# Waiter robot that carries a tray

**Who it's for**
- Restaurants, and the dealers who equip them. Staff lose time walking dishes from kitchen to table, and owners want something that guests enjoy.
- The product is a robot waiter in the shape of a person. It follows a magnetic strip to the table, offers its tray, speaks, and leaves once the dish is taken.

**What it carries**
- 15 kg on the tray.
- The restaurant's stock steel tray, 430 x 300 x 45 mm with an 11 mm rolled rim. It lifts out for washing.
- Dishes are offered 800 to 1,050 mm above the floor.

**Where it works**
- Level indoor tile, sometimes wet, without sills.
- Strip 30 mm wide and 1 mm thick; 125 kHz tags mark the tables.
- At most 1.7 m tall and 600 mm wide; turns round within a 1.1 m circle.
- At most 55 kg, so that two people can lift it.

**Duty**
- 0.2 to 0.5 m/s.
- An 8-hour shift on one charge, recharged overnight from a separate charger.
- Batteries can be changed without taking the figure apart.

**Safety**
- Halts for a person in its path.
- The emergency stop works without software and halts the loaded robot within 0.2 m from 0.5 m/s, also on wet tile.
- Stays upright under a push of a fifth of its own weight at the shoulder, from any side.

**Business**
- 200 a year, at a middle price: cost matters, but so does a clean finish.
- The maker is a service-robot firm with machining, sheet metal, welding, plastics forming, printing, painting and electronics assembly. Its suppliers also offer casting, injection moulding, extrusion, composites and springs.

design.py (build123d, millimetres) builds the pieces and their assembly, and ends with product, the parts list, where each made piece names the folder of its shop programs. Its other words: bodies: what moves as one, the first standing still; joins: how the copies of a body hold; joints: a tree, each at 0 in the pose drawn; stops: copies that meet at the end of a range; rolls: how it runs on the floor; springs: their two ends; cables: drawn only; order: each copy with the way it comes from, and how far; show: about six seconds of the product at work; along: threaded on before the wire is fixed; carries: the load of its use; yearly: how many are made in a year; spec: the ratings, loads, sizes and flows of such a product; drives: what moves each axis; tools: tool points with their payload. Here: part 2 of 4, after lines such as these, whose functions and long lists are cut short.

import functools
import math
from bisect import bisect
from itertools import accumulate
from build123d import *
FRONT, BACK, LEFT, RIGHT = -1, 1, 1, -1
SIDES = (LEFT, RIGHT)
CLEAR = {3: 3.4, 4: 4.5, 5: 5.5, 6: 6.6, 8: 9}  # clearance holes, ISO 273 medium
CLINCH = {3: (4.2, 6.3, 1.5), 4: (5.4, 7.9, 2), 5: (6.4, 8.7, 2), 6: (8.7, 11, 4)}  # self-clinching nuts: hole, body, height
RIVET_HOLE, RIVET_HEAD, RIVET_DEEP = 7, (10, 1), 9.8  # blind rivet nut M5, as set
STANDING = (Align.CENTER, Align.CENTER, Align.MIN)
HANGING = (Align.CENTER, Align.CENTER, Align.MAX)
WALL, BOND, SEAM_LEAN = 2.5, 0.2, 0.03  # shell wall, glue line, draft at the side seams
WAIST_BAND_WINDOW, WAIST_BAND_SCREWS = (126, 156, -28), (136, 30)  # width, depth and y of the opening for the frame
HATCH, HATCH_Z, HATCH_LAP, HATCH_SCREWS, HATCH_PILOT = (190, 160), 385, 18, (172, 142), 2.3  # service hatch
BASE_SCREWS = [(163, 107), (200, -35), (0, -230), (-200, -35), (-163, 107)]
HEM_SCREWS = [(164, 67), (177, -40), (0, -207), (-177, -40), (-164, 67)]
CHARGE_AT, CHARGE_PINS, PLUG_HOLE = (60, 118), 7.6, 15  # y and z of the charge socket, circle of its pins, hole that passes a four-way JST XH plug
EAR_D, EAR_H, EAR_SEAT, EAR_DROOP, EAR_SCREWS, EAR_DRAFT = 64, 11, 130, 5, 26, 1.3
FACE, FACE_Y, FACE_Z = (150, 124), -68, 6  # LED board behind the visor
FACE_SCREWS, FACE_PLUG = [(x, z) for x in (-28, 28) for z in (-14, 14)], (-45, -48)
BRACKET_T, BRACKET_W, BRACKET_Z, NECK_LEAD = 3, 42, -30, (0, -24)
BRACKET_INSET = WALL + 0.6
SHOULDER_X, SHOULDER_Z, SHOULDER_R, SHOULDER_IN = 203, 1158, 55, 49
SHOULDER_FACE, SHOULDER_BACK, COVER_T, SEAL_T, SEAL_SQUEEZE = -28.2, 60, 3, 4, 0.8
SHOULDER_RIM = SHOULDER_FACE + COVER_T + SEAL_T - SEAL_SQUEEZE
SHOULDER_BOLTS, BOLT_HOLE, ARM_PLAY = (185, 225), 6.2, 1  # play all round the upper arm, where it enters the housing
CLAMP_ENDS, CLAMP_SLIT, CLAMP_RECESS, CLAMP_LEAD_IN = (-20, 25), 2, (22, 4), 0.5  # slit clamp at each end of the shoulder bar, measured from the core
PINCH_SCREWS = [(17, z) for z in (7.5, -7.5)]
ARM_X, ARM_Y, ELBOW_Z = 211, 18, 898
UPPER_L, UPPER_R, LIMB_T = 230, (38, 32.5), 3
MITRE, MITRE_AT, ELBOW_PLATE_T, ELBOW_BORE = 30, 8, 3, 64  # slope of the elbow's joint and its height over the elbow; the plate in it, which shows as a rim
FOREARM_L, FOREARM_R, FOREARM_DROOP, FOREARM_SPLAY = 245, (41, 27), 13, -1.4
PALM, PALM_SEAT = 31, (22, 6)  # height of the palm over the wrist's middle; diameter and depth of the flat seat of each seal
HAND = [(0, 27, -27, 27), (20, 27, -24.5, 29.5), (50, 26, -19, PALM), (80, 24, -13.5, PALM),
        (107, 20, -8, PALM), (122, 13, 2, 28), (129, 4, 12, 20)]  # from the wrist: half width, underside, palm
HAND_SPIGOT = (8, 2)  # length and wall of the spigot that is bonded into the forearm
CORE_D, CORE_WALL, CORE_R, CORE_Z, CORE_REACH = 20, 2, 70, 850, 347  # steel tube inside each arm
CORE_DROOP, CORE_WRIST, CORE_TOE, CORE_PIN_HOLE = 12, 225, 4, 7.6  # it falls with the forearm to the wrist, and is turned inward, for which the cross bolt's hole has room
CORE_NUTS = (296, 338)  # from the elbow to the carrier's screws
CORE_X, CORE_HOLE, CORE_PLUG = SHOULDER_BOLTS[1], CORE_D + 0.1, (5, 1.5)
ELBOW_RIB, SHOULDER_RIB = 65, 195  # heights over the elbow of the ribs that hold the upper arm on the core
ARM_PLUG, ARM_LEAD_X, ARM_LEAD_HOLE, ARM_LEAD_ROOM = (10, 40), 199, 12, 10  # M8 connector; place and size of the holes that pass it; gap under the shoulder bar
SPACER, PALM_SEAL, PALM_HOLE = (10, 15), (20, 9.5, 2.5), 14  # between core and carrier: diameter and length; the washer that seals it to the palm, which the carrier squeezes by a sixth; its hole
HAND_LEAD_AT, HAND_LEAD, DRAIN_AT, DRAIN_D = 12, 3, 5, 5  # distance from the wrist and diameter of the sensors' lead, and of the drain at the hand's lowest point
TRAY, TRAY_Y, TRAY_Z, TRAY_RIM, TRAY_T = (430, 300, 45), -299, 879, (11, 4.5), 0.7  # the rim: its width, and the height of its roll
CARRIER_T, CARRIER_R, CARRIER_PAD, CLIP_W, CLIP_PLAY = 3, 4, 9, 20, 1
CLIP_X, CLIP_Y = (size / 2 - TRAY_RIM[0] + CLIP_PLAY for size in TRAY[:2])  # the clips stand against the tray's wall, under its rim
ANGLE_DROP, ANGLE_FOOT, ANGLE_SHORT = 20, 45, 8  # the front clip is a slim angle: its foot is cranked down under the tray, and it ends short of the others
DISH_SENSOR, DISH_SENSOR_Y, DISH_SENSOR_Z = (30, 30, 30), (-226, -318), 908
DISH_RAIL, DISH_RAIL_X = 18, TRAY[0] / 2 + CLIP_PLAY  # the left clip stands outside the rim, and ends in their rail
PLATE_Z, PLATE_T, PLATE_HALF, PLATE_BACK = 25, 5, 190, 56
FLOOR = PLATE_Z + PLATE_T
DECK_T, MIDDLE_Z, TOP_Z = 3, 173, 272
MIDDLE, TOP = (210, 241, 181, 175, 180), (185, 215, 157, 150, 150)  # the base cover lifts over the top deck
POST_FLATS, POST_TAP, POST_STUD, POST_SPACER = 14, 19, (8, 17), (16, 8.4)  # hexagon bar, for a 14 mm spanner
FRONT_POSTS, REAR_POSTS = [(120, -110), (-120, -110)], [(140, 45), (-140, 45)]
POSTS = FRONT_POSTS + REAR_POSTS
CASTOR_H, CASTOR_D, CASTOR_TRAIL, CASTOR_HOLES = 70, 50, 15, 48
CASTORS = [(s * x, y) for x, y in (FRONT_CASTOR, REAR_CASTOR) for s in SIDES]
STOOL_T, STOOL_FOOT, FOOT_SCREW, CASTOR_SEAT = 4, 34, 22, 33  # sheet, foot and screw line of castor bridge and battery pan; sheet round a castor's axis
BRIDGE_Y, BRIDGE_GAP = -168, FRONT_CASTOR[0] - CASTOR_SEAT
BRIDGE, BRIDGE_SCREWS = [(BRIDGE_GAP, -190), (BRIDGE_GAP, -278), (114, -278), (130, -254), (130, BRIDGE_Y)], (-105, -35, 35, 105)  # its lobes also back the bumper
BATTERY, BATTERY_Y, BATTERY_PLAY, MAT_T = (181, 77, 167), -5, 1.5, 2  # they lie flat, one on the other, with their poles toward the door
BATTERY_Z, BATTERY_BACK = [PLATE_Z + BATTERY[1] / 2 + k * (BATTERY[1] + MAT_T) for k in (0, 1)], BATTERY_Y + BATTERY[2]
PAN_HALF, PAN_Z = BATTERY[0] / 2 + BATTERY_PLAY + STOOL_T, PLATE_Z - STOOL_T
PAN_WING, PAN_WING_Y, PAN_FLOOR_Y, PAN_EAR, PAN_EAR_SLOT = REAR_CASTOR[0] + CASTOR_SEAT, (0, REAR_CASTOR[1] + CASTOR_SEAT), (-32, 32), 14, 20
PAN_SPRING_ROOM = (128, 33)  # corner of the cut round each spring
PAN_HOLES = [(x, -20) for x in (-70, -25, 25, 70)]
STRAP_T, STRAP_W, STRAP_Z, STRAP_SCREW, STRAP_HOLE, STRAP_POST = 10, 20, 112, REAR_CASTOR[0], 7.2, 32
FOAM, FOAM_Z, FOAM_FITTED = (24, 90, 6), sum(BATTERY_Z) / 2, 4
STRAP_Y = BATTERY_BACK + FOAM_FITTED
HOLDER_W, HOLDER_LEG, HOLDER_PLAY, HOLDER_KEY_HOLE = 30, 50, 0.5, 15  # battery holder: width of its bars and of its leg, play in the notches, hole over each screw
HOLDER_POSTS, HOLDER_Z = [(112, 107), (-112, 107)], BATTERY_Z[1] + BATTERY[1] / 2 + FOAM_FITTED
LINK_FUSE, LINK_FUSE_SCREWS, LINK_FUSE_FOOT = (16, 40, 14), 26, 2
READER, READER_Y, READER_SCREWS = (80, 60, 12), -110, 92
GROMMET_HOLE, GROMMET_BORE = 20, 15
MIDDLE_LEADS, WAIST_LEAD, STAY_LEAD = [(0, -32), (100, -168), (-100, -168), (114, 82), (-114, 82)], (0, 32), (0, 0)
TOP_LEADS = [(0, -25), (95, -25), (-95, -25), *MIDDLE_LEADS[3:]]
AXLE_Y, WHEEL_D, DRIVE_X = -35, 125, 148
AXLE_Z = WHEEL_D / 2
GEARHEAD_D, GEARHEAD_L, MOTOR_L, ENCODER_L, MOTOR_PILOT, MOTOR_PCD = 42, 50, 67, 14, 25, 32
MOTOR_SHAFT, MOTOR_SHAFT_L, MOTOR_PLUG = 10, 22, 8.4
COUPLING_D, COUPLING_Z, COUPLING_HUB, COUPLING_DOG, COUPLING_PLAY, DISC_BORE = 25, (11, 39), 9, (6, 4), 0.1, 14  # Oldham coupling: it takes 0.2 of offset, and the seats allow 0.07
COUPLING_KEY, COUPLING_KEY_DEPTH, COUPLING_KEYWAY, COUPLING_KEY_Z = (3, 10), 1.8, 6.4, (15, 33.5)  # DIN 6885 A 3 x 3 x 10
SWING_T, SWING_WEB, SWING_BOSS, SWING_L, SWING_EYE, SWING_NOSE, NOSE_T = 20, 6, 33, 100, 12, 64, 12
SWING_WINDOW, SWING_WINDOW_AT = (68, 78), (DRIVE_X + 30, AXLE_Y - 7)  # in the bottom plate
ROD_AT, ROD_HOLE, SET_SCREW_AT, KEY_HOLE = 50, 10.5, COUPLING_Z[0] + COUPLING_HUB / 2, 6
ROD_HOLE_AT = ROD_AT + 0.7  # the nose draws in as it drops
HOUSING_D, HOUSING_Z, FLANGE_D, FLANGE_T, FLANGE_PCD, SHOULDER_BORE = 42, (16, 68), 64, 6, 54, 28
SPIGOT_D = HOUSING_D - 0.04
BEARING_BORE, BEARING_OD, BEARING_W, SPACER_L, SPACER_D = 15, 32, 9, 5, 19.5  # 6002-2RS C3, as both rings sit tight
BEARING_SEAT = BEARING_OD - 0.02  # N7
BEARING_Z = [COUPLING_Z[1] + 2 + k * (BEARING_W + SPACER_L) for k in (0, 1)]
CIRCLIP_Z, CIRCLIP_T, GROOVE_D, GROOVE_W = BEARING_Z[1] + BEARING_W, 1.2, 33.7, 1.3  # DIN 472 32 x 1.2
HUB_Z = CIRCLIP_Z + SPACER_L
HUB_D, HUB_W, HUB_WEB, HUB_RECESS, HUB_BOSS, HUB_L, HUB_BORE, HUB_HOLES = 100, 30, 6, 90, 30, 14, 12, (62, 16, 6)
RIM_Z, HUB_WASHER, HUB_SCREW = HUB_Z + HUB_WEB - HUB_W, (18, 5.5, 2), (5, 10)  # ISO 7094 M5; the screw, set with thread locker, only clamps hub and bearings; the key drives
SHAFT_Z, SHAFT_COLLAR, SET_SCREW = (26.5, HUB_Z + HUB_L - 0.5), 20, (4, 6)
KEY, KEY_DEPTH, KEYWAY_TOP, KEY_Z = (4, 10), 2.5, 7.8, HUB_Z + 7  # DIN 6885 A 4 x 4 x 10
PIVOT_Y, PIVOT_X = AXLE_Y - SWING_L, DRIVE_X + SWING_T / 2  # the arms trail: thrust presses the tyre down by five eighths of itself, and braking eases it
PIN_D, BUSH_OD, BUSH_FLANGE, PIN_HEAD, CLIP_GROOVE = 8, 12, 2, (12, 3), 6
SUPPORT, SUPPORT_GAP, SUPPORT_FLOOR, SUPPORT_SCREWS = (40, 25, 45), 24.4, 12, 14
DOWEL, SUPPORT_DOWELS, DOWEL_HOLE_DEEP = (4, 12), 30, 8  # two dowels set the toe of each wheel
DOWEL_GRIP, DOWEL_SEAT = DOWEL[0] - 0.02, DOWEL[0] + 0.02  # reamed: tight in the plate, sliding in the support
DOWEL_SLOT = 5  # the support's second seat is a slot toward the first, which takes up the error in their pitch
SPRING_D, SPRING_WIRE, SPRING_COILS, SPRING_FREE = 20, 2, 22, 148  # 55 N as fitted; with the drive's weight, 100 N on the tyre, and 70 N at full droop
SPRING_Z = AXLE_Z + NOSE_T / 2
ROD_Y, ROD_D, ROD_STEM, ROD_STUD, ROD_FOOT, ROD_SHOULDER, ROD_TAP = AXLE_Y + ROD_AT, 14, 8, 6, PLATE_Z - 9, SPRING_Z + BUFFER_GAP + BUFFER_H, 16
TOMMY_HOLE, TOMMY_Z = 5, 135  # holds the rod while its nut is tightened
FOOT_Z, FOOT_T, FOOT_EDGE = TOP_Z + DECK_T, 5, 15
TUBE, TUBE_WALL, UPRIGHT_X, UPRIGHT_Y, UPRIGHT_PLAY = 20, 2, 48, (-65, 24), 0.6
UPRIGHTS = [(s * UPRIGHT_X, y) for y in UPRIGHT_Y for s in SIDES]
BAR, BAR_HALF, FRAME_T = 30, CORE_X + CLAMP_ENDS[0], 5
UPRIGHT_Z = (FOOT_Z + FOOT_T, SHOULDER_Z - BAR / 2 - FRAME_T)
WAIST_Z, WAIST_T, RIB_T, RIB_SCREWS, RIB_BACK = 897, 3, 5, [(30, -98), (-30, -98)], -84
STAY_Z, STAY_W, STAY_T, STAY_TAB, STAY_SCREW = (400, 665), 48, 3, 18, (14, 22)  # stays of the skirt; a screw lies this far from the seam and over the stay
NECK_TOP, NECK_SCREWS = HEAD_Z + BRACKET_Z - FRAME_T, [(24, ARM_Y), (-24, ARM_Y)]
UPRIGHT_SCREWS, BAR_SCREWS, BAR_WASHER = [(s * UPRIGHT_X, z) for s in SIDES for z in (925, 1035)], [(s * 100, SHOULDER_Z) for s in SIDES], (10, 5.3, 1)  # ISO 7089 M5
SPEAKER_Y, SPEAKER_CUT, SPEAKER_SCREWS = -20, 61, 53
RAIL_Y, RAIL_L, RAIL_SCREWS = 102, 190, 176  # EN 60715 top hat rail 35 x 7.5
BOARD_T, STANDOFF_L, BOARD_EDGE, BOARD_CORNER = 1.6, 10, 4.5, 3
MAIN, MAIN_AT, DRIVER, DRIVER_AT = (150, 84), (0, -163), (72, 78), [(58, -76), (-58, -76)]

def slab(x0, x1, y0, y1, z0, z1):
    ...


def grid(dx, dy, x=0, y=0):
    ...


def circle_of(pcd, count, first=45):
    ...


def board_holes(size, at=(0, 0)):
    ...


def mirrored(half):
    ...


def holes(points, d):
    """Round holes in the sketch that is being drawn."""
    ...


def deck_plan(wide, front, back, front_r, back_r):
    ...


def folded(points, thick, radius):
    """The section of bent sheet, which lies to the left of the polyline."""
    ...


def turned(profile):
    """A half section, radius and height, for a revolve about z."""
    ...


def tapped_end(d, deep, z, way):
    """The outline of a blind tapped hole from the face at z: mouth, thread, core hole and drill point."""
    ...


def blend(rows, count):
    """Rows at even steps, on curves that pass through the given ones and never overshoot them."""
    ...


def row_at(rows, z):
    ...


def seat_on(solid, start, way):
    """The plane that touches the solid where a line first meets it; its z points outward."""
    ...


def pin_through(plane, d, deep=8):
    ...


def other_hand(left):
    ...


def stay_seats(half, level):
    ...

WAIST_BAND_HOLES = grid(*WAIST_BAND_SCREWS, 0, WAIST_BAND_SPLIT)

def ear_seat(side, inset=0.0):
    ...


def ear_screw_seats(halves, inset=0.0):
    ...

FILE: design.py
def make_ear():
    screws = [(s * EAR_SCREWS / 2, 0) for s in SIDES]
    with BuildPart() as ear:
        with Locations((0, 0, -1)):
            Cone(EAR_D / 2, EAR_D / 2 - 2, EAR_H + 1, align=STANDING)
            fillet(ear.edges().sort_by(Axis.Z)[-1], 5)
            Cylinder(EAR_D / 2 - 4, EAR_H - 2, align=STANDING, mode=Mode.SUBTRACT)
            with Locations(*screws):
                Cylinder(6.5, EAR_H, align=STANDING)
        with BuildSketch(Plane.XZ):  # the ridge of its seat
            Polygon(*mirrored([(0, 0), (EAR_D, -EAR_D * math.tan(math.radians(EAR_DRAFT))), (EAR_D, -5)]), align=None)
        extrude(amount=EAR_D, both=True, mode=Mode.SUBTRACT)
        with Locations(*((x, y, EAR_H) for x, y in screws)):
            CounterBoreHole(CLEAR[4] / 2, 4.5, EAR_H - WALL)
    return ear.part


def make_head_bracket():
    inner = ear_seat(LEFT, BRACKET_INSET)
    foot = inner.origin.X - (inner.origin.Z - BRACKET_Z) * math.tan(math.radians(EAR_DROOP))
    tip = inner.from_local_coords((0, 10, 0))
    front = FACE_Y + STANDOFF_L
    with BuildPart() as bracket:
        with BuildSketch(Plane.XZ):  # across the head, from ear to ear
            add(folded([(-tip.X, tip.Z), (-foot, BRACKET_Z), (foot, BRACKET_Z), (tip.X, tip.Z)], BRACKET_T, BRACKET_T))
        extrude(amount=BRACKET_W / 2, both=True)
        with BuildSketch(Plane.YZ):  # the upright for the face board
            add(folded([(front, FACE_Z + 22), (front, BRACKET_Z), (ARM_Y + 14, BRACKET_Z)], BRACKET_T, BRACKET_T))
        extrude(amount=36, both=True)
        with BuildSketch(Plane.XY.offset(BRACKET_Z)):
            with Locations(*NECK_SCREWS):
                Circle(CLEAR[5] / 2)
        extrude(amount=BRACKET_T, mode=Mode.SUBTRACT)
        add([pin_through(seat, CLINCH[4][0]) for seat in ear_screw_seats(SIDES, BRACKET_INSET)], mode=Mode.SUBTRACT)
        add([pin_through(Plane.XZ.shift_origin((x, 0, FACE_Z + z)).offset(-front), CLINCH[3][0]) for x, z in FACE_SCREWS], mode=Mode.SUBTRACT)
    return bracket.part


# ---- Arms
def shoulder_outline(inset=0.0):
    r = SHOULDER_R - inset
    with BuildSketch() as face:
        Circle(r)
        Rectangle(SHOULDER_IN - inset, 2 * r, align=(Align.MAX, Align.CENTER))
        split(bisect_by=Plane.YZ.offset(inset - SHOULDER_IN))
        fillet(face.vertices().group_by(Axis.X)[0], max(7 - inset, 1))
    return face.sketch


SHOULDER_WELLS = [(x - SHOULDER_X, 0) for x in SHOULDER_BOLTS]
BAR_BACK = ARM_Y + BAR / 2 - SHOULDER_RIM  # from the housing's rim to the back of the shoulder bar


def housing_body(inset=0.0):
    """The left shoulder housing, filled. It lies rim down: z runs to the rear and y downward."""
    deep = SHOULDER_BACK - SHOULDER_RIM - inset
    with BuildPart() as housing:
        extrude(shoulder_outline(inset), amount=deep, taper=1)
        fillet(housing.edges().group_by(Axis.Z)[-1], 5 - inset)
        with Locations(*((x, y, BAR_BACK + 0.1 + WALL - inset) for x, y in SHOULDER_WELLS)):  # wells for the nuts
            Cone(8.5 + inset * 0.8, 9 + inset * 0.8, 30, align=STANDING, mode=Mode.SUBTRACT)
        for end, r in ((0, 1 + inset * 0.8), (-1, 3 - inset * 0.8)):
            fillet(housing.edges().filter_by(GeomType.CIRCLE).filter_by(lambda e: e.is_closed).group_by(Axis.Z)[end], r)
    return housing.part


def upper_arm_radius(height):
    return UPPER_R[0] + (UPPER_R[1] - UPPER_R[0]) * height / UPPER_L


def housing_openings(reach=80):
    bar = slab(-reach, -SHOULDER_IN + 8, -BAR / 2 - 0.5, BAR / 2 + ARM_LEAD_ROOM, BAR_BACK - BAR - 0.5, BAR_BACK + 0.5)
    bar = bar.fillet(3, bar.edges().filter_by(Axis.X))
    arm = Solid.make_cylinder(upper_arm_radius(SHOULDER_Z - SHOULDER_R - ELBOW_Z) + ARM_PLAY, reach - 20, Plane((ARM_X - SHOULDER_X, 20, ARM_Y - SHOULDER_RIM), z_dir=(0, 1, 0)))
    return bar, arm


def make_left_shoulder_housing():
    with BuildPart() as housing:
        add(housing_body())
        add(housing_body(WALL), mode=Mode.SUBTRACT)
        add(housing_openings(), mode=Mode.SUBTRACT)
        with Locations(*SHOULDER_WELLS):
            Hole(CLEAR[6] / 2)
    return housing.part


def make_right_shoulder_housing():
    return other_hand(make_left_shoulder_housing())


def make_shoulder_seal():
    with BuildPart() as seal:
        with BuildSketch():
            add(shoulder_outline(-0.5))
            add(shoulder_outline(6), mode=Mode.SUBTRACT)
        extrude(amount=SEAL_T)
    return seal.part


COVER_REACH = ARM_Y - BAR / 2 - SHOULDER_FACE  # from the cover's face to the shoulder bar


def make_shoulder_cover():
    with BuildPart() as cover:
        extrude(shoulder_outline(1.8), amount=COVER_T)
        fillet(cover.edges().group_by(Axis.Z)[0], 1.5)
        with Locations(*SHOULDER_WELLS):
            Cone(8.5, 7.8, COVER_REACH, align=STANDING)
            Cone(6.3, 5.6, COVER_REACH - COVER_T, align=STANDING, mode=Mode.SUBTRACT)
            Hole(CLEAR[6] / 2)
    return cover.part


ELBOW_JOINT = Plane((0, 0, MITRE_AT), x_dir=(1, 0, 0), z_dir=Vector(0, 0, 1).rotate(Axis.X, -MITRE))
UPPER_MITRE, UPPER_END = ELBOW_JOINT.offset(ELBOW_PLATE_T).reverse(), Plane.XY.offset(UPPER_L)
FOREARM_MITRE = Plane(Rot(-90 - FOREARM_DROOP, 0, 0) * ELBOW_JOINT.location)
WRIST = Plane((0, 0, FOREARM_L), x_dir=(1, 0, 0), z_dir=Vector(0, 0, 1).rotate(Axis.X, -FOREARM_DROOP))


def limb(radii, length, ends, inset=0.0, past=100):
    """A cone along z through the two radii at 0 and length, between two planes that face outward."""
    slope = (radii[1] - radii[0]) / length
    with BuildPart() as cone:
        with Locations((0, 0, -past)):
            Cone(radii[0] - past * slope - inset, radii[1] + past * slope - inset, length + 2 * past, align=STANDING)
        for end in ends:
            split(bisect_by=end, keep=Keep.BOTTOM)
    return cone.part


UPPER_ARM, FOREARM = (UPPER_R, UPPER_L, (UPPER_MITRE, UPPER_END)), (FOREARM_R, FOREARM_L, (FOREARM_MITRE, WRIST))


def sleeve_of(radii, length, ends):
    with BuildPart() as sleeve:
        add(limb(radii, length, ends))
        add(limb(radii, length, (), LIMB_T), mode=Mode.SUBTRACT)
    return sleeve.part


def make_upper_arm():
    return sleeve_of(*UPPER_ARM)


def arm_rib(height):
    """A disc that is bonded round the core, and on which the upper arm's taper seats."""
    inside = upper_arm_radius(height + RIB_T) - LIMB_T
    with BuildPart() as disc:
        with BuildSketch():
            Circle(inside - BOND / 2)
            holes([(CORE_X - ARM_X, 0)], CORE_D + BOND)
            holes([(ARM_LEAD_X - ARM_X, 0)], ARM_LEAD_HOLE)
        extrude(amount=RIB_T)
    return disc.part


def make_elbow_rib():
    return arm_rib(ELBOW_RIB)


def make_shoulder_rib():
    return arm_rib(SHOULDER_RIB)


def make_forearm():
    return sleeve_of(*FOREARM)


def limb_end(sizes, end):
    """The outline in which a limb meets one of its end planes, on that plane."""
    return end.to_local_coords(limb(*sizes).faces().filter_by(end)[0])


def make_elbow_plate():
    """It closes the forearm, whose tip stands out behind the elbow, and the upper arm is bonded onto it."""
    mouth = limb_end(FOREARM, FOREARM_MITRE).bounding_box()
    with BuildPart() as plate:
        with BuildSketch():
            with Locations((0, mouth.center().Y)):
                Ellipse(mouth.size.X / 2, mouth.size.Y / 2)
            Circle(ELBOW_BORE / 2, mode=Mode.SUBTRACT)
        extrude(amount=ELBOW_PLATE_T)
    return plate.part


def hand_body(inset=0.0):
    rows = blend(HAND, 16)
    with BuildPart() as hand:
        for k, (z, half, low, high) in enumerate(rows):
            with BuildSketch(Plane.XY.offset(z - inset * (k / (len(rows) - 1)) ** 4)):
                with Locations((0, (low + high) / 2)):
                    Ellipse(half - inset + 0.01, (high - low) / 2 - inset)
        loft()
    return hand.part


@functools.cache
def hand_lead_seat():
    return seat_on(hand_body(), (0, 40, HAND_LEAD_AT), (0, -1, 0))


def palm_seats():
    """Where the carrier's spacers pass through the palm."""
    wrist_y = ARM_Y - FOREARM_L * math.cos(math.radians(FOREARM_DROOP))
    return [Plane((0, PALM, wrist_y - y), z_dir=(0, 1, 0)) for _, y in CARRIER_HOLES[:2]]


def hand_holes():
    """For the carrier's spacers, for the sensors' lead, and the drain."""
    return [*((seat, PALM_HOLE) for seat in palm_seats()), (hand_lead_seat(), ARM_LEAD_HOLE), (Plane((0, row_at(HAND, DRAIN_AT)[2], DRAIN_AT), z_dir=(0, -1, 0)), DRAIN_D)]


def make_hand():
    (long, thick), inside, to_elbow = HAND_SPIGOT, FOREARM_R[1] - LIMB_T, Vector(0, 0, -1).rotate(Axis.X, FOREARM_DROOP)
    with BuildSketch() as bore:
        Circle(inside - BOND - thick)
        Rectangle(DRAIN_D, inside, align=(Align.CENTER, Align.MAX))  # a slot drains the forearm into the hand
    with BuildPart() as hand:
        add(hand_body())
        add(hand_body(WALL).split(Plane.XY.offset(thick)), mode=Mode.SUBTRACT)
        with BuildSketch():
            Circle(inside - BOND)
        extrude(amount=long, dir=to_elbow)
        extrude(bore.sketch, amount=long, dir=to_elbow, mode=Mode.SUBTRACT)
        extrude(bore.sketch, amount=thick, dir=(0, 0, 1), mode=Mode.SUBTRACT)
        with Locations(*palm_seats()):
            Cylinder(PALM_SEAT[0] / 2, PALM_SEAT[1], align=HANGING)
        add([pin_through(*hole) for hole in hand_holes()], mode=Mode.SUBTRACT)
    return hand.part


def on_core(side, reach=0, z=0):
    """A place on an arm's core, so far ahead of the elbow."""
    return Pos(side * CORE_X, ARM_Y, z) * Rot(0, 0, -side * CORE_TOE) * Pos(0, -reach, 0)


CORE_TOP, CORE_ELBOW = SHOULDER_Z + BAR / 2 + 3, CORE_Z + CORE_WRIST * math.tan(math.radians(CORE_DROOP))
CARRIER_HOLES = [tuple(on_core(s, reach).position)[:2] for s in SIDES for reach in CORE_NUTS]


def make_arm_core():
    with BuildPart() as core:
        with BuildLine(Plane.YZ):
            FilletPolyline((0, CORE_TOP), (0, CORE_ELBOW), (-CORE_WRIST, CORE_Z), (-CORE_REACH, CORE_Z), radius=CORE_R)
        with BuildSketch(Plane.XY.offset(CORE_TOP)):
            Circle(CORE_D / 2)
            Circle(CORE_D / 2 - CORE_WALL, mode=Mode.SUBTRACT)
        sweep()
        with Locations(Location((0, 0, SHOULDER_Z), (90, 0, 0))):
            Cylinder(CORE_PIN_HOLE / 2, 2 * CORE_D, mode=Mode.SUBTRACT)
        with Locations(*((0, -reach, CORE_Z) for reach in CORE_NUTS)):
            Cylinder(RIVET_HOLE / 2, CORE_D, align=STANDING, mode=Mode.SUBTRACT)
    return core.part


def make_tray_carrier():
    under, rim, reach = TRAY_Z - CARRIER_T, TRAY_Z + TRAY[2], CLIP_Y + CARRIER_T
    top = rim - TRAY_RIM[1] - CLIP_PLAY
    clips = [(LEFT, DISH_RAIL_X + CARRIER_T, rim), (RIGHT, CLIP_X + CARRIER_T, top)]
    (pad_x, near), (_, far) = CARRIER_HOLES[:2]
    crank = TRAY_Y - reach + ANGLE_FOOT
    half = [(60, TRAY_Y - 95), (130, TRAY_Y - 85), (180, far - CARRIER_PAD), (pad_x + CARRIER_PAD, far - CARRIER_PAD), (pad_x + CARRIER_PAD, near + CARRIER_PAD), (180, near + CARRIER_PAD),
            (130, TRAY_Y + 85), (CLIP_W, TRAY_Y + 120)]
    with BuildPart() as carrier:
        with BuildSketch(Plane.XY.offset(under)) as plan:
            Polygon(*mirrored(half), align=None)
            fillet(plan.vertices(), 4)
            with Locations(*((s * outer, TRAY_Y) for s, outer, _ in clips)):  # reliefs beside the side clips and the crank
                RectangleRounded(36, CLIP_W + 2 * CARRIER_T, 1, mode=Mode.SUBTRACT)
            with Locations((0, crank)):
                RectangleRounded(CLIP_W + 2 * CARRIER_T, 3 * ANGLE_DROP, 1, mode=Mode.SUBTRACT)
            with Locations(*((s * 85, TRAY_Y) for s in SIDES)):
                Circle(35, mode=Mode.SUBTRACT)
            holes(CARRIER_HOLES, CLEAR[5])
        extrude(amount=CARRIER_T)
        for s, outer, high in clips:
            with BuildSketch(Plane.XZ.offset(-TRAY_Y)):
                add(folded([(s * (outer - 30), under), (s * outer, under), (s * outer, high)][::s], CARRIER_T, CARRIER_R))
            extrude(amount=CLIP_W / 2, both=True)
        with BuildSketch(Plane.YZ):  # the angle in front, and the clip behind
            add(folded([(TRAY_Y - reach, top - ANGLE_SHORT), (TRAY_Y - reach, under - ANGLE_DROP), (crank, under - ANGLE_DROP), (crank + ANGLE_DROP, under),
                        (TRAY_Y + reach, under), (TRAY_Y + reach, top)], CARRIER_T, CARRIER_R))
        extrude(amount=CLIP_W / 2, both=True)
        add(slab(DISH_RAIL_X, DISH_RAIL_X + CARRIER_T, DISH_SENSOR_Y[1] - 17, DISH_SENSOR_Y[0] + 17, rim - DISH_RAIL, rim))  # the rail of the dish sensors
        fillet([e for e in carrier.edges() if abs(e.length - CARRIER_T) < 0.01 and e.center().Z > top - ANGLE_SHORT - 0.1], 2)
        add([pin_through(Plane((DISH_RAIL_X, y, DISH_SCREW_Z), z_dir=(1, 0, 0)), CLEAR[3]) for y in DISH_SCREWS], mode=Mode.SUBTRACT)
    return carrier.part


DISH_SCREWS, DISH_SCREW_Z = [y + s * 9 for y in DISH_SENSOR_Y for s in SIDES], DISH_SENSOR_Z + 5

# ---- Chassis
BRIDGE_HOLES = [(x, BRIDGE_Y + FOOT_SCREW) for x in BRIDGE_SCREWS]

FOOT_SCREWS = [*BRIDGE_HOLES, *PAN_HOLES]
SUPPORT_HOLES = [(s * PIVOT_X + x * SUPPORT_SCREWS / 2, PIVOT_Y) for s in SIDES for x in (1, -1)]
DOWEL_HOLES = [(s * PIVOT_X + x * SUPPORT_DOWELS / 2, PIVOT_Y) for s in SIDES for x in (1, -1)]
READER_HOLES = [(s * READER_SCREWS / 2, READER_Y) for s in SIDES]
ROD_HOLES = [(s * PIVOT_X, ROD_Y) for s in SIDES]
BOARD_HOLES = [*board_holes(MAIN, MAIN_AT), *(p for at in DRIVER_AT for p in board_holes(DRIVER, at))]
RAIL_HOLES = [(s * RAIL_SCREWS / 2, RAIL_Y) for s in SIDES]
CASTOR_BOLTS = [p for place in CASTORS for p in grid(CASTOR_HOLES, CASTOR_HOLES, *place)]
FRONT_CASTOR_HOLES, REAR_CASTOR_HOLES = CASTOR_BOLTS[:8], CASTOR_BOLTS[8:]


def holder_notch(wide):
    """In the sketch that is being drawn, the notch that the battery holder's leg stands in."""
    with Locations((0, BATTERY_Y)):
        RectangleRounded(wide + 4 * HOLDER_PLAY, 2 * (STOOL_T + HOLDER_PLAY), 2 * HOLDER_PLAY, mode=Mode.SUBTRACT)


def make_bottom_plate():
    with BuildPart() as plate:
        with BuildSketch():
            add(deck_plan(PLATE_HALF, -BRIDGE_Y, PLATE_BACK, 40, 15))
            with Locations(*mirrored([SWING_WINDOW_AT])):  # room for the swing arms
                RectangleRounded(*SWING_WINDOW, 5, mode=Mode.SUBTRACT)
            with Locations((0, BATTERY_Y)):  # its front edge stops the lower battery
                RectangleRounded(2 * PAN_HALF + 2, BATTERY[2], 4, align=(Align.CENTER, Align.MIN), mode=Mode.SUBTRACT)
            holder_notch(HOLDER_LEG)
            holes(POSTS, CLEAR[8])
            holes(SUPPORT_HOLES, CLEAR[6])
            holes(DOWEL_HOLES, DOWEL_GRIP)
            holes(ROD_HOLES, ROD_STUD + 0.4)
            holes([(0, READER_Y)], PLUG_HOLE)
            holes(FOOT_SCREWS, 5)  # tapped
            holes(READER_HOLES, 4)  # tapped
        extrude(amount=PLATE_T)
    return plate.part


def make_castor_bridge():
    high, wide = CASTOR_H - FLOOR, BRIDGE[-1][0]
    with BuildPart() as bridge:
        with BuildSketch(Plane.YZ):
            add(folded([(BRIDGE[1][1], high), (BRIDGE_Y, high), (BRIDGE_Y, 0), (BRIDGE_Y + STOOL_T + STOOL_FOOT, 0)], STOOL_T, STOOL_T))
        extrude(amount=wide, both=True)
        with BuildSketch() as plan:
            Polygon(*mirrored([*BRIDGE[:-1], (wide, BRIDGE_Y + STOOL_T + STOOL_FOOT)]), align=None)
            fillet(plan.vertices(), 6)
            holes(BRIDGE_HOLES, CLEAR[5])
            holes(FRONT_CASTOR_HOLES, CLINCH[6][0])
        extrude(amount=CASTOR_H, mode=Mode.INTERSECT)
    return bridge.part


def make_battery_pan():
    ear_root = STRAP_Y - 2.5 * STOOL_T
    with BuildPart() as pan:
        with BuildSketch(Plane.XZ.offset(-PAN_WING_Y[1])):  # a trough for the batteries, with a wing over each rear castor
            add(folded(mirrored([(-PAN_WING, CASTOR_H), (-PAN_HALF, CASTOR_H), (-PAN_HALF, PAN_Z)]), STOOL_T, STOOL_T))
        extrude(amount=PAN_WING_Y[1] - PAN_WING_Y[0])
        with BuildSketch(Plane.XY.offset(CASTOR_H)):  # room for the springs, and the slots that the ears are bent up from
            with Locations(PAN_SPRING_ROOM):
                RectangleRounded(PAN_WING, PAN_WING, 8, align=(Align.MIN, Align.MAX))
            with Locations((STRAP_SCREW, ear_root)):
                RectangleRounded(PAN_EAR_SLOT, PAN_WING, 1, align=(Align.CENTER, Align.MIN))
            mirror(about=Plane.YZ)
        extrude(amount=STOOL_T, mode=Mode.SUBTRACT)
        fillet([e for e in pan.edges().filter_by(Axis.Z) if abs(e.center().X) > PAN_WING - 1], 10)
        with BuildSketch(Plane.XY.offset(PAN_Z)):  # the floor runs on under the bottom plate
            with Locations((0, sum(PAN_FLOOR_Y) / 2)):
                RectangleRounded(2 * PAN_HALF - 6 * STOOL_T, PAN_FLOOR_Y[1] - PAN_FLOOR_Y[0], 8)
        extrude(amount=STOOL_T)
        for s in SIDES:  # ears for the strap
            with BuildSketch(Plane.YZ.offset(s * STRAP_SCREW)):
                add(folded([(ear_root - STOOL_T, CASTOR_H), (STRAP_Y, CASTOR_H), (STRAP_Y, STRAP_Z + STRAP_W / 2)], STOOL_T, STOOL_T))
            extrude(amount=PAN_EAR / 2, both=True)
        add([pin_through(Plane((s * STRAP_SCREW, STRAP_Y, STRAP_Z), z_dir=(0, 1, 0)), 5) for s in SIDES], mode=Mode.SUBTRACT)  # tapped
        for places, d in ((PAN_HOLES, CLEAR[5]), (REAR_POSTS + HOLDER_POSTS, CLEAR[8]), (REAR_CASTOR_HOLES, CLINCH[6][0])):
            with Locations(*places):
                Hole(d / 2)
    return pan.part


def make_battery_mat():
    with BuildPart() as mat:
        with BuildSketch():
            RectangleRounded(BATTERY[0], BATTERY[2], 4)
        extrude(amount=MAT_T)
    return mat.part


def make_battery_strap():
    """An insulating cross behind the batteries, which presses them against bottom plate and middle deck. Its y is the height."""
    with BuildPart() as strap:
        with BuildSketch() as cross:
            with Locations((0, STRAP_Z)):
                Rectangle(2 * STRAP_SCREW + PAN_EAR, STRAP_W)
            with Locations((0, FOAM_Z)):
                Rectangle(STRAP_POST, FOAM[1] + STRAP_POST - FOAM[0])
            fillet(cross.vertices(), 4)
            holes([(s * STRAP_SCREW, STRAP_Z) for s in SIDES], STRAP_HOLE)
            holes([(s * LINK_FUSE_SCREWS / 2, STRAP_Z) for s in SIDES], HATCH_PILOT)
        extrude(amount=STRAP_T)
    return strap.part


def make_strap_pad():
    with BuildPart() as pad:
        Box(*FOAM, align=HANGING)
    return pad.part


def make_battery_holder():
    """A tee that presses the batteries down through two pads. Its leg stands before both, hooked under the middle deck and footed in the bottom plate."""
    (x, y), front, foot = HOLDER_POSTS[0], BATTERY_Y - STOOL_T, PLATE_Z + HOLDER_PLAY
    with BuildPart() as holder:
        with BuildSketch(Plane.YZ):
            add(folded([(BATTERY_Y, foot), (BATTERY_Y, HOLDER_Z), (y, HOLDER_Z)], STOOL_T, STOOL_T))
        extrude(amount=HOLDER_W / 2, both=True)
        with BuildSketch(Plane.XZ.offset(-front)):
            with Locations((0, foot)):
                RectangleRounded(HOLDER_LEG, MIDDLE_Z - HOLDER_PLAY - foot, 2, align=(Align.CENTER, Align.MIN))
        extrude(amount=-STOOL_T)
        with BuildSketch(Plane.XY.offset(HOLDER_Z)):
            with Locations((0, y)):
                SlotCenterToCenter(2 * x, HOLDER_W)
            holes(HOLDER_POSTS, CLEAR[8])
        extrude(amount=STOOL_T)
    return holder.part


LOWER_POST_L, REAR_POST_L, UPPER_POST_L = MIDDLE_Z - FLOOR, MIDDLE_Z - CASTOR_H - STOOL_T, TOP_Z - MIDDLE_Z - DECK_T


def stud_profile():
    r, long = POST_STUD[0] / 2, POST_STUD[1]
    return [(r - 0.8, -long), (r, 0.8 - long), (r, 0)]


def post(length, stud=False):
    """Hexagon bar with chamfered corners, tapped at the top; its foot is tapped too, or turned down to a stud."""
    r, foot = POST_FLATS / 2 - 0.5, [(0, -POST_STUD[1]), *stud_profile()] if stud else tapped_end(8, POST_TAP, 0, 1)[::-1]
    with BuildPart() as bar:
        with BuildSketch():
            RegularPolygon(POST_FLATS / 2, 6, major_radius=False)
        extrude(amount=length, both=True)
        revolve(turned([*foot, (r, 0), (r + 2, 2), (r + 2, length - 2), (r, length), *tapped_end(8, POST_TAP, length, -1)]), Axis.Z, mode=Mode.INTERSECT)
    return bar.part


def make_lower_post():
    return post(LOWER_POST_L)


def make_rear_post():
    return post(REAR_POST_L)


def make_upper_post():
    return post(UPPER_POST_L, stud=True)


def make_middle_deck():
    with BuildPart() as deck:
        with BuildSketch() as plan:
            add(deck_plan(*MIDDLE))
            with Locations((0, BATTERY_Y)):  # the upper battery slides into this bay from behind
                RectangleRounded(BATTERY[0] + 2 * BATTERY_PLAY, 2 * BATTERY[2], BATTERY_PLAY, align=(Align.CENTER, Align.MIN), mode=Mode.SUBTRACT)
            split(bisect_by=Plane.XZ.offset(10 - BATTERY_BACK))  # it ends short of the poles
            fillet(plan.vertices().group_by(Axis.Y)[-1], 5)
            holder_notch(HOLDER_W)
            holes(POSTS, 8.4)
            holes(HOLDER_POSTS, CLEAR[8])
            holes(ROD_HOLES, CLEAR[6])
            holes(MIDDLE_LEADS, GROMMET_HOLE)
            holes(BASE_SCREWS, CLINCH[4][0])
            holes(BOARD_HOLES, 3)  # tapped
        extrude(amount=DECK_T)
    return deck.part


def make_top_deck():
    with BuildPart() as deck:
        with BuildSketch():
            add(deck_plan(*TOP))
            holes(POSTS, CLEAR[8])
            holes(HOLDER_POSTS, HOLDER_KEY_HOLE)
            holes(TOP_LEADS, GROMMET_HOLE)
            holes([*HEM_SCREWS, *RAIL_HOLES], CLINCH[4][0])
            with Locations(MAIN_AT):  # lets the boards' warm air up into the skirt, and a hand to the programming and recording plugs
                SlotOverall(150, 44, mode=Mode.SUBTRACT)
        extrude(amount=DECK_T)
    return deck.part


# ---- Wheel drive
def swing_arm_outline():
    lean = math.acos((SWING_BOSS - SWING_EYE) / SWING_L)
    u, v = math.cos(lean), math.sin(lean)
    with BuildSketch() as plan:
        Circle(SWING_BOSS)
        with Locations((SWING_L, 0)):
            Circle(SWING_EYE)
        Polygon((SWING_BOSS * u, -SWING_BOSS * v), (SWING_L + SWING_EYE * u, -SWING_EYE * v), (SWING_L + SWING_EYE * u, SWING_EYE * v), (SWING_BOSS * u, SWING_BOSS * v), align=None)
        Rectangle(SWING_NOSE, NOSE_T, align=(Align.MAX, Align.CENTER))
        fillet([p for p in plan.vertices() if abs(abs(p.Y) - NOSE_T / 2) < 0.01 and -SWING_NOSE + 1 < p.X < 0], 7)
        fillet(plan.vertices().group_by(Axis.X)[0], 2)
    return plan.sketch


def make_swing_arm():
    with BuildPart() as arm:
        extrude(swing_arm_outline(), amount=SWING_T)
        with Locations((0, 0, SWING_T)):
            CounterBoreHole((MOTOR_PILOT + 0.1) / 2, HOUSING_D / 2, SWING_T - SWING_WEB)
        with Locations(*circle_of(MOTOR_PCD, 4)):
            Hole(CLEAR[4] / 2)
        with Locations(*circle_of(FLANGE_PCD, 4)):
            Hole(4 / 2)  # tapped
        with Locations((SWING_L, 0)):
            Hole(BUSH_OD / 2)
        for x, z, d in ((-ROD_HOLE_AT, SWING_T / 2, ROD_HOLE), (0, SET_SCREW_AT, KEY_HOLE)):  # for the spring rod, and for the key to the set screw
            with Locations(Location((x, 0, z), (90, 0, 0))):
                Cylinder(d / 2, 3 * SWING_BOSS, mode=Mode.SUBTRACT)
    return arm.part


def make_bearing_housing():
    (z0, z1), r, seat = HOUSING_Z, HOUSING_D / 2, BEARING_SEAT / 2
    outside = [(SPIGOT_D / 2 - 0.5, z0), (SPIGOT_D / 2, z0 + 0.5), (SPIGOT_D / 2, SWING_T), (FLANGE_D / 2, SWING_T), (FLANGE_D / 2, SWING_T + FLANGE_T), (r, SWING_T + FLANGE_T), (r, z1 - 0.5), (r - 0.5, z1)]
    inside = [(seat + 0.5, z1), (seat, z1 - 0.5), (seat, CIRCLIP_Z + GROOVE_W), (GROOVE_D / 2, CIRCLIP_Z + GROOVE_W), (GROOVE_D / 2, CIRCLIP_Z), (seat, CIRCLIP_Z),
              (seat, BEARING_Z[0]), (SHOULDER_BORE / 2, BEARING_Z[0]), (SHOULDER_BORE / 2, z0)]
    with BuildPart() as housing:
        revolve(turned(outside + inside), Axis.Z)
        with Locations(*circle_of(FLANGE_PCD, 4)):
            Hole(CLEAR[4] / 2)
    return housing.part


SHAFT_SEAT, SHAFT_END, SHAFT_STUB = BEARING_BORE + 0.01, HUB_BORE - 0.02, MOTOR_SHAFT - 0.02  # m5 for the bearings, f7 for the wheel and the coupling


def shaft_profile():
    end, step = SHAFT_Z[1], HUB_Z - 0.5
    return [(SHAFT_END / 2 - 0.5, end), (SHAFT_END / 2, end - 0.5), (SHAFT_END / 2, step), (SHAFT_SEAT / 2 - 0.5, step), (SHAFT_SEAT / 2, step - 0.5),
            (SHAFT_SEAT / 2, BEARING_Z[0]), (SHAFT_COLLAR / 2, BEARING_Z[0])]


def stub_profile():
    return [(SHAFT_STUB / 2 - 0.5, SHAFT_Z[0]), (SHAFT_STUB / 2, SHAFT_Z[0] + 0.5), (SHAFT_STUB / 2, COUPLING_Z[1]), (SHAFT_COLLAR / 2, COUPLING_Z[1])]


def keyway(key, floor, z):
    """The outline of a key's pocket on the +x side of a shaft, at the pocket's floor."""
    with BuildSketch(Plane((floor, 0, z), x_dir=(0, 0, 1), z_dir=(1, 0, 0))) as slot:
        SlotOverall(key[1], key[0])
    return slot.sketch


KEY_FLOOR, COUPLING_KEY_FLOOR = HUB_BORE / 2 - KEY_DEPTH, MOTOR_SHAFT / 2 - COUPLING_KEY_DEPTH
SHAFT_KEYWAYS = [(KEY, KEY_FLOOR, KEY_Z), (COUPLING_KEY, COUPLING_KEY_FLOOR, COUPLING_KEY_Z[1])]


def make_wheel_shaft():
    with BuildPart() as shaft:
        revolve(turned([*tapped_end(*HUB_SCREW, SHAFT_Z[1], -1)[::-1], *shaft_profile(), *stub_profile()[::-1], (0, SHAFT_Z[0])]), Axis.Z)
        for key, floor, z in SHAFT_KEYWAYS:
            extrude(keyway(key, floor, z), amount=key[0], mode=Mode.SUBTRACT)
    return shaft.part


SPACER_BORE = BEARING_BORE + 0.2


def make_bearing_spacer():
    return ring(SPACER_D, SPACER_BORE, SPACER_L)


def make_wheel_hub():
    r, bore, web, end = HUB_D / 2, HUB_BORE / 2, HUB_Z + HUB_WEB, HUB_Z + HUB_L
    with BuildPart() as hub:
        revolve(turned([(HUB_RECESS / 2, RIM_Z), (r - 1, RIM_Z), (r, RIM_Z + 1), (r, web), (HUB_BOSS / 2, web), (HUB_BOSS / 2, end - 1), (HUB_BOSS / 2 - 1, end),
                        (bore, end), (bore, HUB_Z + 0.5), (bore + 0.5, HUB_Z), (HUB_RECESS / 2, HUB_Z)]), Axis.Z)
        with Locations(*circle_of(HUB_HOLES[0], HUB_HOLES[2], 0)):
            Hole(HUB_HOLES[1] / 2)
        add(slab(0, KEYWAY_TOP, -KEY[0] / 2, KEY[0] / 2, HUB_Z, end), mode=Mode.SUBTRACT)
    return hub.part


SUPPORT_CHAMFER = 1


def make_pivot_support():
    with BuildPart() as support:
        Box(*SUPPORT, align=STANDING)
        with Locations((0, 0, SUPPORT_FLOOR)):
            Box(SUPPORT_GAP, SUPPORT[1], SUPPORT[2], align=STANDING, mode=Mode.SUBTRACT)
        chamfer([e for e in support.edges().group_by(Axis.Z)[-1] if abs(abs(e.center().X) - SUPPORT_GAP / 2) < 0.01], SUPPORT_CHAMFER)
        with GridLocations(SUPPORT_SCREWS, 0, 2, 1):
            Hole(6 / 2)  # tapped
        with Locations((-SUPPORT_DOWELS / 2, 0)):
            Cylinder(DOWEL_SEAT / 2, DOWEL_HOLE_DEEP, align=STANDING, mode=Mode.SUBTRACT)
            with Locations((0, 0, DOWEL_HOLE_DEEP)):  # drill point
                Cone(DOWEL_SEAT / 2, 0, 0.3 * DOWEL[0], align=STANDING, mode=Mode.SUBTRACT)
        with BuildSketch():
            with Locations((SUPPORT_DOWELS / 2, 0)):
                SlotOverall(DOWEL_SLOT, DOWEL_SEAT)
        extrude(amount=DOWEL_HOLE_DEEP, mode=Mode.SUBTRACT)
        with Locations(Location((0, 0, AXLE_Z - FLOOR), (0, 90, 0))):
            Cylinder(PIN_D / 2, SUPPORT[0], mode=Mode.SUBTRACT)
    return support.part


PIN_GROOVE, PIN_SHANK = (SUPPORT[0] + 0.2, 0.9), PIN_D - 0.03
PIN_L = sum(PIN_GROOVE) + 2


def make_pivot_pin():
    r, (at, wide), (head, high) = PIN_SHANK / 2, PIN_GROOVE, PIN_HEAD
    with BuildPart() as pin:
        revolve(turned([(0, -high), (head / 2, -high), (head / 2, 0), (r, 0), (r, at), (CLIP_GROOVE / 2, at), (CLIP_GROOVE / 2, at + wide), (r, at + wide),
                        (r, PIN_L - 0.5), (r - 0.5, PIN_L), (0, PIN_L)]), Axis.Z)
    return pin.part


def rod_profile():
    """The stud is nutted under the bottom plate, which so takes the blow when the swing arm meets the buffer under the shoulder."""
    return [(ROD_STUD / 2 - 0.6, ROD_FOOT), (ROD_STUD / 2, ROD_FOOT + 0.6), (ROD_STUD / 2, FLOOR), (ROD_STEM / 2, FLOOR), (ROD_STEM / 2, ROD_SHOULDER), (ROD_D / 2, ROD_SHOULDER)]


def make_spring_rod():
    r = ROD_D / 2
    with BuildPart() as rod:
        revolve(turned([(0, ROD_FOOT), *rod_profile(), (r, MIDDLE_Z - 0.5), (r - 0.5, MIDDLE_Z), *tapped_end(6, ROD_TAP, MIDDLE_Z, -1)]), Axis.Z)
        add(pin_through(Plane((0, 0, TOMMY_Z), z_dir=(0, 1, 0)), TOMMY_HOLE), mode=Mode.SUBTRACT)
    return rod.part


def make_suspension_spring():
    return ring(SPRING_D, SPRING_D - 2 * SPRING_WIRE, MIDDLE_Z - SPRING_Z)


# ---- Welded frame
def make_foot_plate():
    (front_x, front_y), (rear_x, rear_y) = POSTS[0], POSTS[2]
    with BuildPart() as plate:
        with BuildSketch():
            Polygon(*mirrored([(front_x, front_y), (rear_x, rear_y)]), align=None)
            offset(amount=FOOT_EDGE)
            with Locations(*TOP_LEADS[:3]):
                SlotOverall(64, 36, rotation=90, mode=Mode.SUBTRACT)
            holes(POSTS, CLEAR[8])
            holes(UPRIGHTS, 6)  # vents
        extrude(amount=FOOT_T)
    return plate.part


def square_tube(size, length):
    with BuildPart() as tube:
        with BuildSketch():
            RectangleRounded(size, size, 1.5 * TUBE_WALL)
            RectangleRounded(size - 2 * TUBE_WALL, size - 2 * TUBE_WALL, 0.5 * TUBE_WALL, mode=Mode.SUBTRACT)
        extrude(amount=length)
    return tube.part


UPRIGHT_L, NECK_L = UPRIGHT_Z[1] - UPRIGHT_Z[0], NECK_TOP - SHOULDER_Z - BAR / 2
UPRIGHT_NUTS = sorted({z - UPRIGHT_Z[0] for _, z in UPRIGHT_SCREWS})


def make_front_upright():
    return square_tube(TUBE, UPRIGHT_L)


def make_rear_upright():
    with BuildPart() as tube:
        add(square_tube(TUBE, UPRIGHT_L))
        with Locations(*(Location((0, 0, z), (-90, 0, 0)) for z in UPRIGHT_NUTS)):
            Cylinder(RIVET_HOLE / 2, TUBE, align=STANDING, mode=Mode.SUBTRACT)  # for the nuts of the back's standoffs
    return tube.part


def stay_tabs(level):
    return [seat.offset(-WALL - 1.5 * BOND) for half in (FRONT, BACK) for seat in stay_seats(half, level)]


def skirt_stay(level):
    """A strip across the rear uprights. At each end a tab is bent up against either half of the skirt."""
    tabs = stay_tabs(level)
    with BuildPart() as stay:
        with BuildSketch(Plane.XY.offset(level)):
            Rectangle(2 * round(tabs[0].origin.X - 14), STAY_W)
            with Locations(*((x + math.copysign(UPRIGHT_PLAY / 2, x), y) for x, y in UPRIGHTS[2:])):
                RectangleRounded(TUBE + UPRIGHT_PLAY, TUBE, 2, mode=Mode.SUBTRACT)
            holes([STAY_LEAD], GROMMET_HOLE)
        extrude(amount=STAY_T)
        for tab in tabs:
            out = Vector(tab.z_dir.X, tab.z_dir.Y, 0)
            lean = tab.z_dir.Z / out.length
            with BuildSketch(Plane(tab.origin, x_dir=out, z_dir=out.cross(Vector(0, 0, 1)))):
                drop = tab.origin.Z - level
                add(folded([(-25, -drop), (drop * lean, -drop), (-9 * lean, 9)], STAY_T, STAY_T))
            extrude(amount=STAY_TAB / 2, both=True)
        add([pin_through(tab, 4) for tab in tabs], mode=Mode.SUBTRACT)  # tapped
    return stay.part


def make_lower_stay():
    return skirt_stay(STAY_Z[0])


def make_upper_stay():
    return skirt_stay(STAY_Z[1])


SPEAKER_HOLES = grid(SPEAKER_SCREWS, SPEAKER_SCREWS, 0, SPEAKER_Y)


def make_waist_plate():
    with BuildPart() as plate:
        with BuildSketch():
            with Locations((0, -29)):
                RectangleRounded(WAIST_BAND_SCREWS[0] + 12, 158, 12)
            with Locations(*((x + math.copysign(UPRIGHT_PLAY / 2, x), y) for x, y in UPRIGHTS)):  # the tubes are clamped to the inner edges for welding
                RectangleRounded(TUBE + UPRIGHT_PLAY, TUBE + UPRIGHT_PLAY, 2, mode=Mode.SUBTRACT)
            holes([(0, SPEAKER_Y)], SPEAKER_CUT)
            holes([WAIST_LEAD], GROMMET_HOLE)
            holes(WAIST_BAND_HOLES, CLEAR[3])
            holes([*RIB_SCREWS, *SPEAKER_HOLES], 3)  # tapped
        extrude(amount=WAIST_T)
    return plate.part


def make_shoulder_plate():
    with BuildPart() as plate:
        with BuildSketch():
            with Locations((0, -33)):
                RectangleRounded(2 * UPRIGHT_X + TUBE + 14, 148, 8)
            holes([NECK_LEAD], 36)
            holes(RIB_SCREWS, 4)  # tapped
        extrude(amount=FRAME_T)
    return plate.part


def bar_holes():
    """Place, direction, size and depth of the shoulder bar's holes."""
    bolts = [((s * SHOULDER_BOLTS[0], -BAR / 2, 0), (0, 1, 0), BOLT_HOLE, BAR) for s in SIDES]
    return [*bolts, *(((x, BAR / 2, 0), (0, -1, 0), RIVET_HOLE, BAR / 4) for x, _ in BAR_SCREWS)]


def make_shoulder_bar():
    with BuildPart() as bar:
        with Locations(Location((-BAR_HALF, 0, 0), (0, 90, 0))):
            add(square_tube(BAR, 2 * BAR_HALF))
        add([Solid.make_cylinder(d / 2, deep, Plane(at, z_dir=way)) for at, way, d, deep in bar_holes()], mode=Mode.SUBTRACT)
    return bar.part


def make_shoulder_clamp():
    """Butt-welded to the bar's end and ground flush. Two screws draw its slit shut on the arm core; the outer shoulder bolt pins the core as well."""
    (inner, outer), r = CLAMP_ENDS, CORE_HOLE / 2
    with BuildPart() as clamp:
        with BuildSketch(Plane.YZ.offset(inner)):
            RectangleRounded(BAR, BAR, 1.5 * TUBE_WALL)
        extrude(amount=outer - inner)
        Hole(r)
        chamfer(clamp.edges().filter_by(GeomType.CIRCLE).filter_by(lambda e: e.is_closed), CLAMP_LEAD_IN)
        with BuildSketch(Plane.YZ.offset(inner)):  # leaves a rim that welds like the tube's wall
            Circle(CLAMP_RECESS[0] / 2)
        extrude(amount=CLAMP_RECESS[1], mode=Mode.SUBTRACT)
        add(slab(0, outer, -CLAMP_SLIT / 2, CLAMP_SLIT / 2, -BAR, BAR), mode=Mode.SUBTRACT)
        with BuildSketch(Plane.XZ):
            Circle(BOLT_HOLE / 2)
            with Locations(*PINCH_SCREWS):
                Circle(6 / 2)  # tapped in the rear jaw
        extrude(amount=BAR, both=True, mode=Mode.SUBTRACT)
        with BuildSketch(Plane.XZ):
            with Locations(*PINCH_SCREWS):
                Circle(CLEAR[6] / 2)
        extrude(amount=BAR, mode=Mode.SUBTRACT)
    return clamp.part


def make_neck_post():
    return square_tube(BAR, NECK_L)


def make_neck_plate():
    with BuildPart() as plate:
        with BuildSketch():
            with Locations((0, ARM_Y)):
                RectangleRounded(84, 40, 10)
            holes([(0, ARM_Y)], 10)  # vent
            holes(NECK_SCREWS, 5)  # tapped
        extrude(amount=FRAME_T)
    return plate.part


# ---- Circuit boards
def board(size, screws, corner=BOARD_CORNER):
    with BuildPart() as bare:
        with BuildSketch():
            RectangleRounded(*size, corner)
            holes(screws, 3.2)
        extrude(amount=BOARD_T)
    return bare.part


FACE_CORNER = 30


def make_main_board():
    return board(MAIN, board_holes(MAIN))


def make_driver_board():
    return board(DRIVER, board_holes(DRIVER))


def make_face_board():
    return board(FACE, FACE_SCREWS, FACE_CORNER)


# ---- Bought parts
def ring(outside, inside, high):
    with BuildPart() as sleeve:
        Cylinder(outside / 2, high, align=STANDING)
        Hole(inside / 2)
    return sleeve.part


SCREW_HEADS = {"ISO4762": {4: (7, 4, 3), 6: (10, 6, 5), 8: (13, 8, 6)}, "ISO7380": {3: (5.7, 1.65, 2), 4: (7.6, 2.2, 2.5), 5: (9.5, 2.75, 3), 6: (10.5, 3.3, 4)},
               "TAPPING": {2.9: (5.5, 2.4, 2)}}  # head diameter, head height, key


@functools.cache
def make_screw(standard, d, length):
    head, high, key = SCREW_HEADS[standard][d]
    with BuildPart() as screw:
        Cylinder(head / 2, high, align=STANDING)
        fillet(screw.edges().sort_by(Axis.Z)[-1], high * (0.1 if standard == "ISO4762" else 0.75))
        Cylinder(d / 2, length, align=HANGING)
        with BuildSketch(Plane.XY.offset(high)):
            RegularPolygon(key / 2, 6, major_radius=False)
        extrude(amount=-0.55 * high, mode=Mode.SUBTRACT)
    return screw.part


def hexagon(flats, high, bore=0, stud=(0, 0), socket=0):
    """A nut, a bolt or a standoff, standing on z = 0."""
    with BuildPart() as part:
        with BuildSketch():
            RegularPolygon(flats / 2, 6, major_radius=False)
        extrude(amount=high)
        if stud[0]:
            Cylinder(stud[0] / 2, stud[1], align=HANGING)
        if bore:
            with Locations((0, 0, high)):
                Hole(bore / 2, socket or high)
    return part.part


@functools.cache
def make_clinch_nut(d):
    shank, across, high = CLINCH[d]
    with BuildPart() as nut:
        Cylinder(across / 2, high, align=STANDING)
        Cylinder(shank / 2, 0.9, align=HANGING)
        Hole(d / 2)
    return nut.part


def make_rivet_nut():
    with BuildPart() as nut:
        Cylinder(RIVET_HEAD[0] / 2, RIVET_HEAD[1], align=STANDING)
        Cylinder(RIVET_HOLE / 2, RIVET_DEEP, align=HANGING)
        Hole(5 / 2)
    return nut.part


def plain_rod(d, length):
    with BuildPart() as rod:
        Cylinder(d / 2, length, align=HANGING)
    return rod.part


def open_ring(outside, inside, high, gap):
    with BuildPart() as clip:
        add(ring(outside, inside, high))
        Box(gap, outside, 2 * high, align=(Align.CENTER, Align.MAX, Align.CENTER), mode=Mode.SUBTRACT)
    return clip.part


def make_bush():
    with BuildPart() as bush:
        Cylinder(BUSH_OD / 2, 6, align=HANGING)
        Cylinder(8, BUSH_FLANGE, align=STANDING)
        Hole(PIN_D / 2)
    return bush.part


def make_key(size):
    with BuildPart() as key:
        with BuildSketch():
            SlotOverall(size[1], size[0])
        extrude(amount=size[0])
    return key.part


def make_dowel():
    with BuildPart() as dowel:
        Cylinder(DOWEL[0] / 2, DOWEL[1], align=STANDING)
        chamfer(dowel.edges().filter_by(GeomType.CIRCLE), 0.4)
    return dowel.part


def make_coupling_hub():
    with BuildPart() as hub:
        Cylinder(COUPLING_D / 2, COUPLING_HUB + COUPLING_DOG[1], align=STANDING)
        add([slab(s * COUPLING_DOG[0] / 2, s * COUPLING_D, -COUPLING_D, COUPLING_D, COUPLING_HUB, COUPLING_D) for s in SIDES], mode=Mode.SUBTRACT)
        Hole(MOTOR_SHAFT / 2)
        add(slab(0, COUPLING_KEYWAY, -COUPLING_KEY[0] / 2, COUPLING_KEY[0] / 2, 0, COUPLING_D), mode=Mode.SUBTRACT)
        with Locations(Location((0, 0, COUPLING_HUB / 2), (0, -90, 0))):
            Cylinder(SET_SCREW[0] / 2, COUPLING_D, align=STANDING, mode=Mode.SUBTRACT)  # its set screw only keeps it from sliding
    return hub.part

def make_coupling_disc():
    wide, deep = COUPLING_DOG[0] + 0.02, COUPLING_DOG[1]
    long = COUPLING_Z[1] - COUPLING_Z[0] - 2 * (COUPLING_HUB + COUPLING_PLAY)
    with BuildPart() as disc:
        Cylinder(COUPLING_D / 2, long)
        with Locations(Pos(0, 0, -long / 2), Location((0, 0, long / 2), (0, 0, 90))):
            Box(2 * COUPLING_D, wide, 2 * deep, mode=Mode.SUBTRACT)
        Hole(DISC_BORE / 2)
    return disc.part


def make_grommet(hole=GROMMET_HOLE, bore=GROMMET_BORE, panel=DECK_T):
    with BuildPart() as grommet:
        Cylinder(hole / 2 + 2, 2, align=STANDING)
        fillet(grommet.edges(), 0.8)
        with Locations((0, 0, -panel)):
            Cone(hole / 2 - 0.5, hole / 2 + 1, 2, align=HANGING)
        Cylinder(hole / 2, panel, align=HANGING)
        if bore:
            Hole(bore / 2)
    return grommet.part


def make_core_plug():
    with BuildPart() as plug:
        Cylinder(CORE_D / 2, CORE_PLUG[1], align=STANDING)
        Cylinder(CORE_D / 2 - CORE_WALL + 0.02, CORE_PLUG[0], align=HANGING)
    return plug.part


def make_cable_tie():
    with BuildPart() as tie:
        add(ring(16.8, 14.4, 3.6))
        with Locations((0, 10, 0)):
            Box(5, 4, 5, align=STANDING)
    return tie.part


def make_tyre():
    with BuildPart() as tyre:
        Cylinder(WHEEL_D / 2, HUB_W, align=STANDING)
        fillet(tyre.edges().filter_by(GeomType.CIRCLE), 4)
        Hole(HUB_D / 2 + 0.02)
    return tyre.part


def make_gearhead():
    with BuildPart() as box:
        Cylinder(GEARHEAD_D / 2, GEARHEAD_L, align=HANGING)
        chamfer(box.edges().filter_by(GeomType.CIRCLE), 0.4)
        Cylinder(MOTOR_PILOT / 2, 2.5, align=STANDING)
        with Locations(*circle_of(MOTOR_PCD, 4)):
            Cylinder(4 / 2, 16, mode=Mode.SUBTRACT)
        Cylinder(MOTOR_SHAFT / 2 + 0.1, 16, mode=Mode.SUBTRACT)
    return box.part


MOTOR_BACK = -GEARHEAD_L - MOTOR_L - ENCODER_L


def make_motor():
    with BuildPart() as motor:
        with Locations((0, 0, -GEARHEAD_L)):
            Cylinder(GEARHEAD_D / 2 - 0.1, MOTOR_L, align=HANGING)
        fillet(motor.edges().group_by(Axis.Z)[0], 1.2)
        with Locations((0, 0, MOTOR_BACK)):
            Cylinder(19, ENCODER_L, align=STANDING)  # encoder under its cap
        with Locations((0, -MOTOR_PLUG, MOTOR_BACK - 2)):
            Box(15, 5, 5)  # six-way plug
    return motor.part


def make_motor_shaft():
    with BuildPart() as shaft:
        with Locations((0, 0, MOTOR_SHAFT_L)):
            Cylinder(MOTOR_SHAFT / 2, MOTOR_SHAFT_L + 8, align=HANGING)
        chamfer(shaft.edges().group_by(Axis.Z)[-1], 0.4)
        extrude(keyway(COUPLING_KEY, COUPLING_KEY_FLOOR, COUPLING_KEY_Z[0]), amount=COUPLING_KEY[0], mode=Mode.SUBTRACT)
    return shaft.part


CASTOR_AXLE = Location((-CASTOR_TRAIL, 0, CASTOR_D / 2 - CASTOR_H), (90, 0, 0))


def make_castor_plate():
    with BuildPart() as plate:
        with BuildSketch():
            RectangleRounded(60, 60, 5)
            holes(grid(CASTOR_HOLES, CASTOR_HOLES), 6.2)
        extrude(amount=-2)
        revolve(turned([(0, -2), (14.4, -2), (18.4, -5.6), (4, -5.6), (4, -12.2), (5.8, -12.2), (3.6, -14), (0, -14)]), Axis.Z)  # upper race and king pin
    return plate.part


def make_castor_fork():
    with BuildPart() as fork:
        with BuildSketch(Plane.YZ):
            add(folded([(14.5, -60), (14.5, -10), (-14.5, -10), (-14.5, -60)], 2, 3))
        extrude(amount=CASTOR_D, both=True)
        with BuildSketch(Plane.XZ):
            with Locations((-CASTOR_TRAIL, CASTOR_D / 2 - CASTOR_H)):
                Circle(7.8)
            Polygon((20, -10), (-20, -10), (-CASTOR_TRAIL - 7.7, -44.4), (5.3 - CASTOR_TRAIL, -50.6), (20, -18), align=None)
        extrude(amount=CASTOR_D, both=True, mode=Mode.INTERSECT)
        with Locations((0, 0, -10)):
            Cone(20, 18.4, 4, align=STANDING)  # lower race
            Cylinder(4.1, 10, mode=Mode.SUBTRACT)
        with Locations(CASTOR_AXLE):
            Cylinder(3, 36)
    return fork.part


def make_castor_wheel():
    with BuildPart() as wheel:
        with Locations(CASTOR_AXLE):
            Cylinder(CASTOR_D / 2, 20)
            fillet(wheel.edges().filter_by(GeomType.CIRCLE), 3.2)
            Cylinder(7.4, 24.6)
            Cylinder(3.1, 30, mode=Mode.SUBTRACT)
    return wheel.part
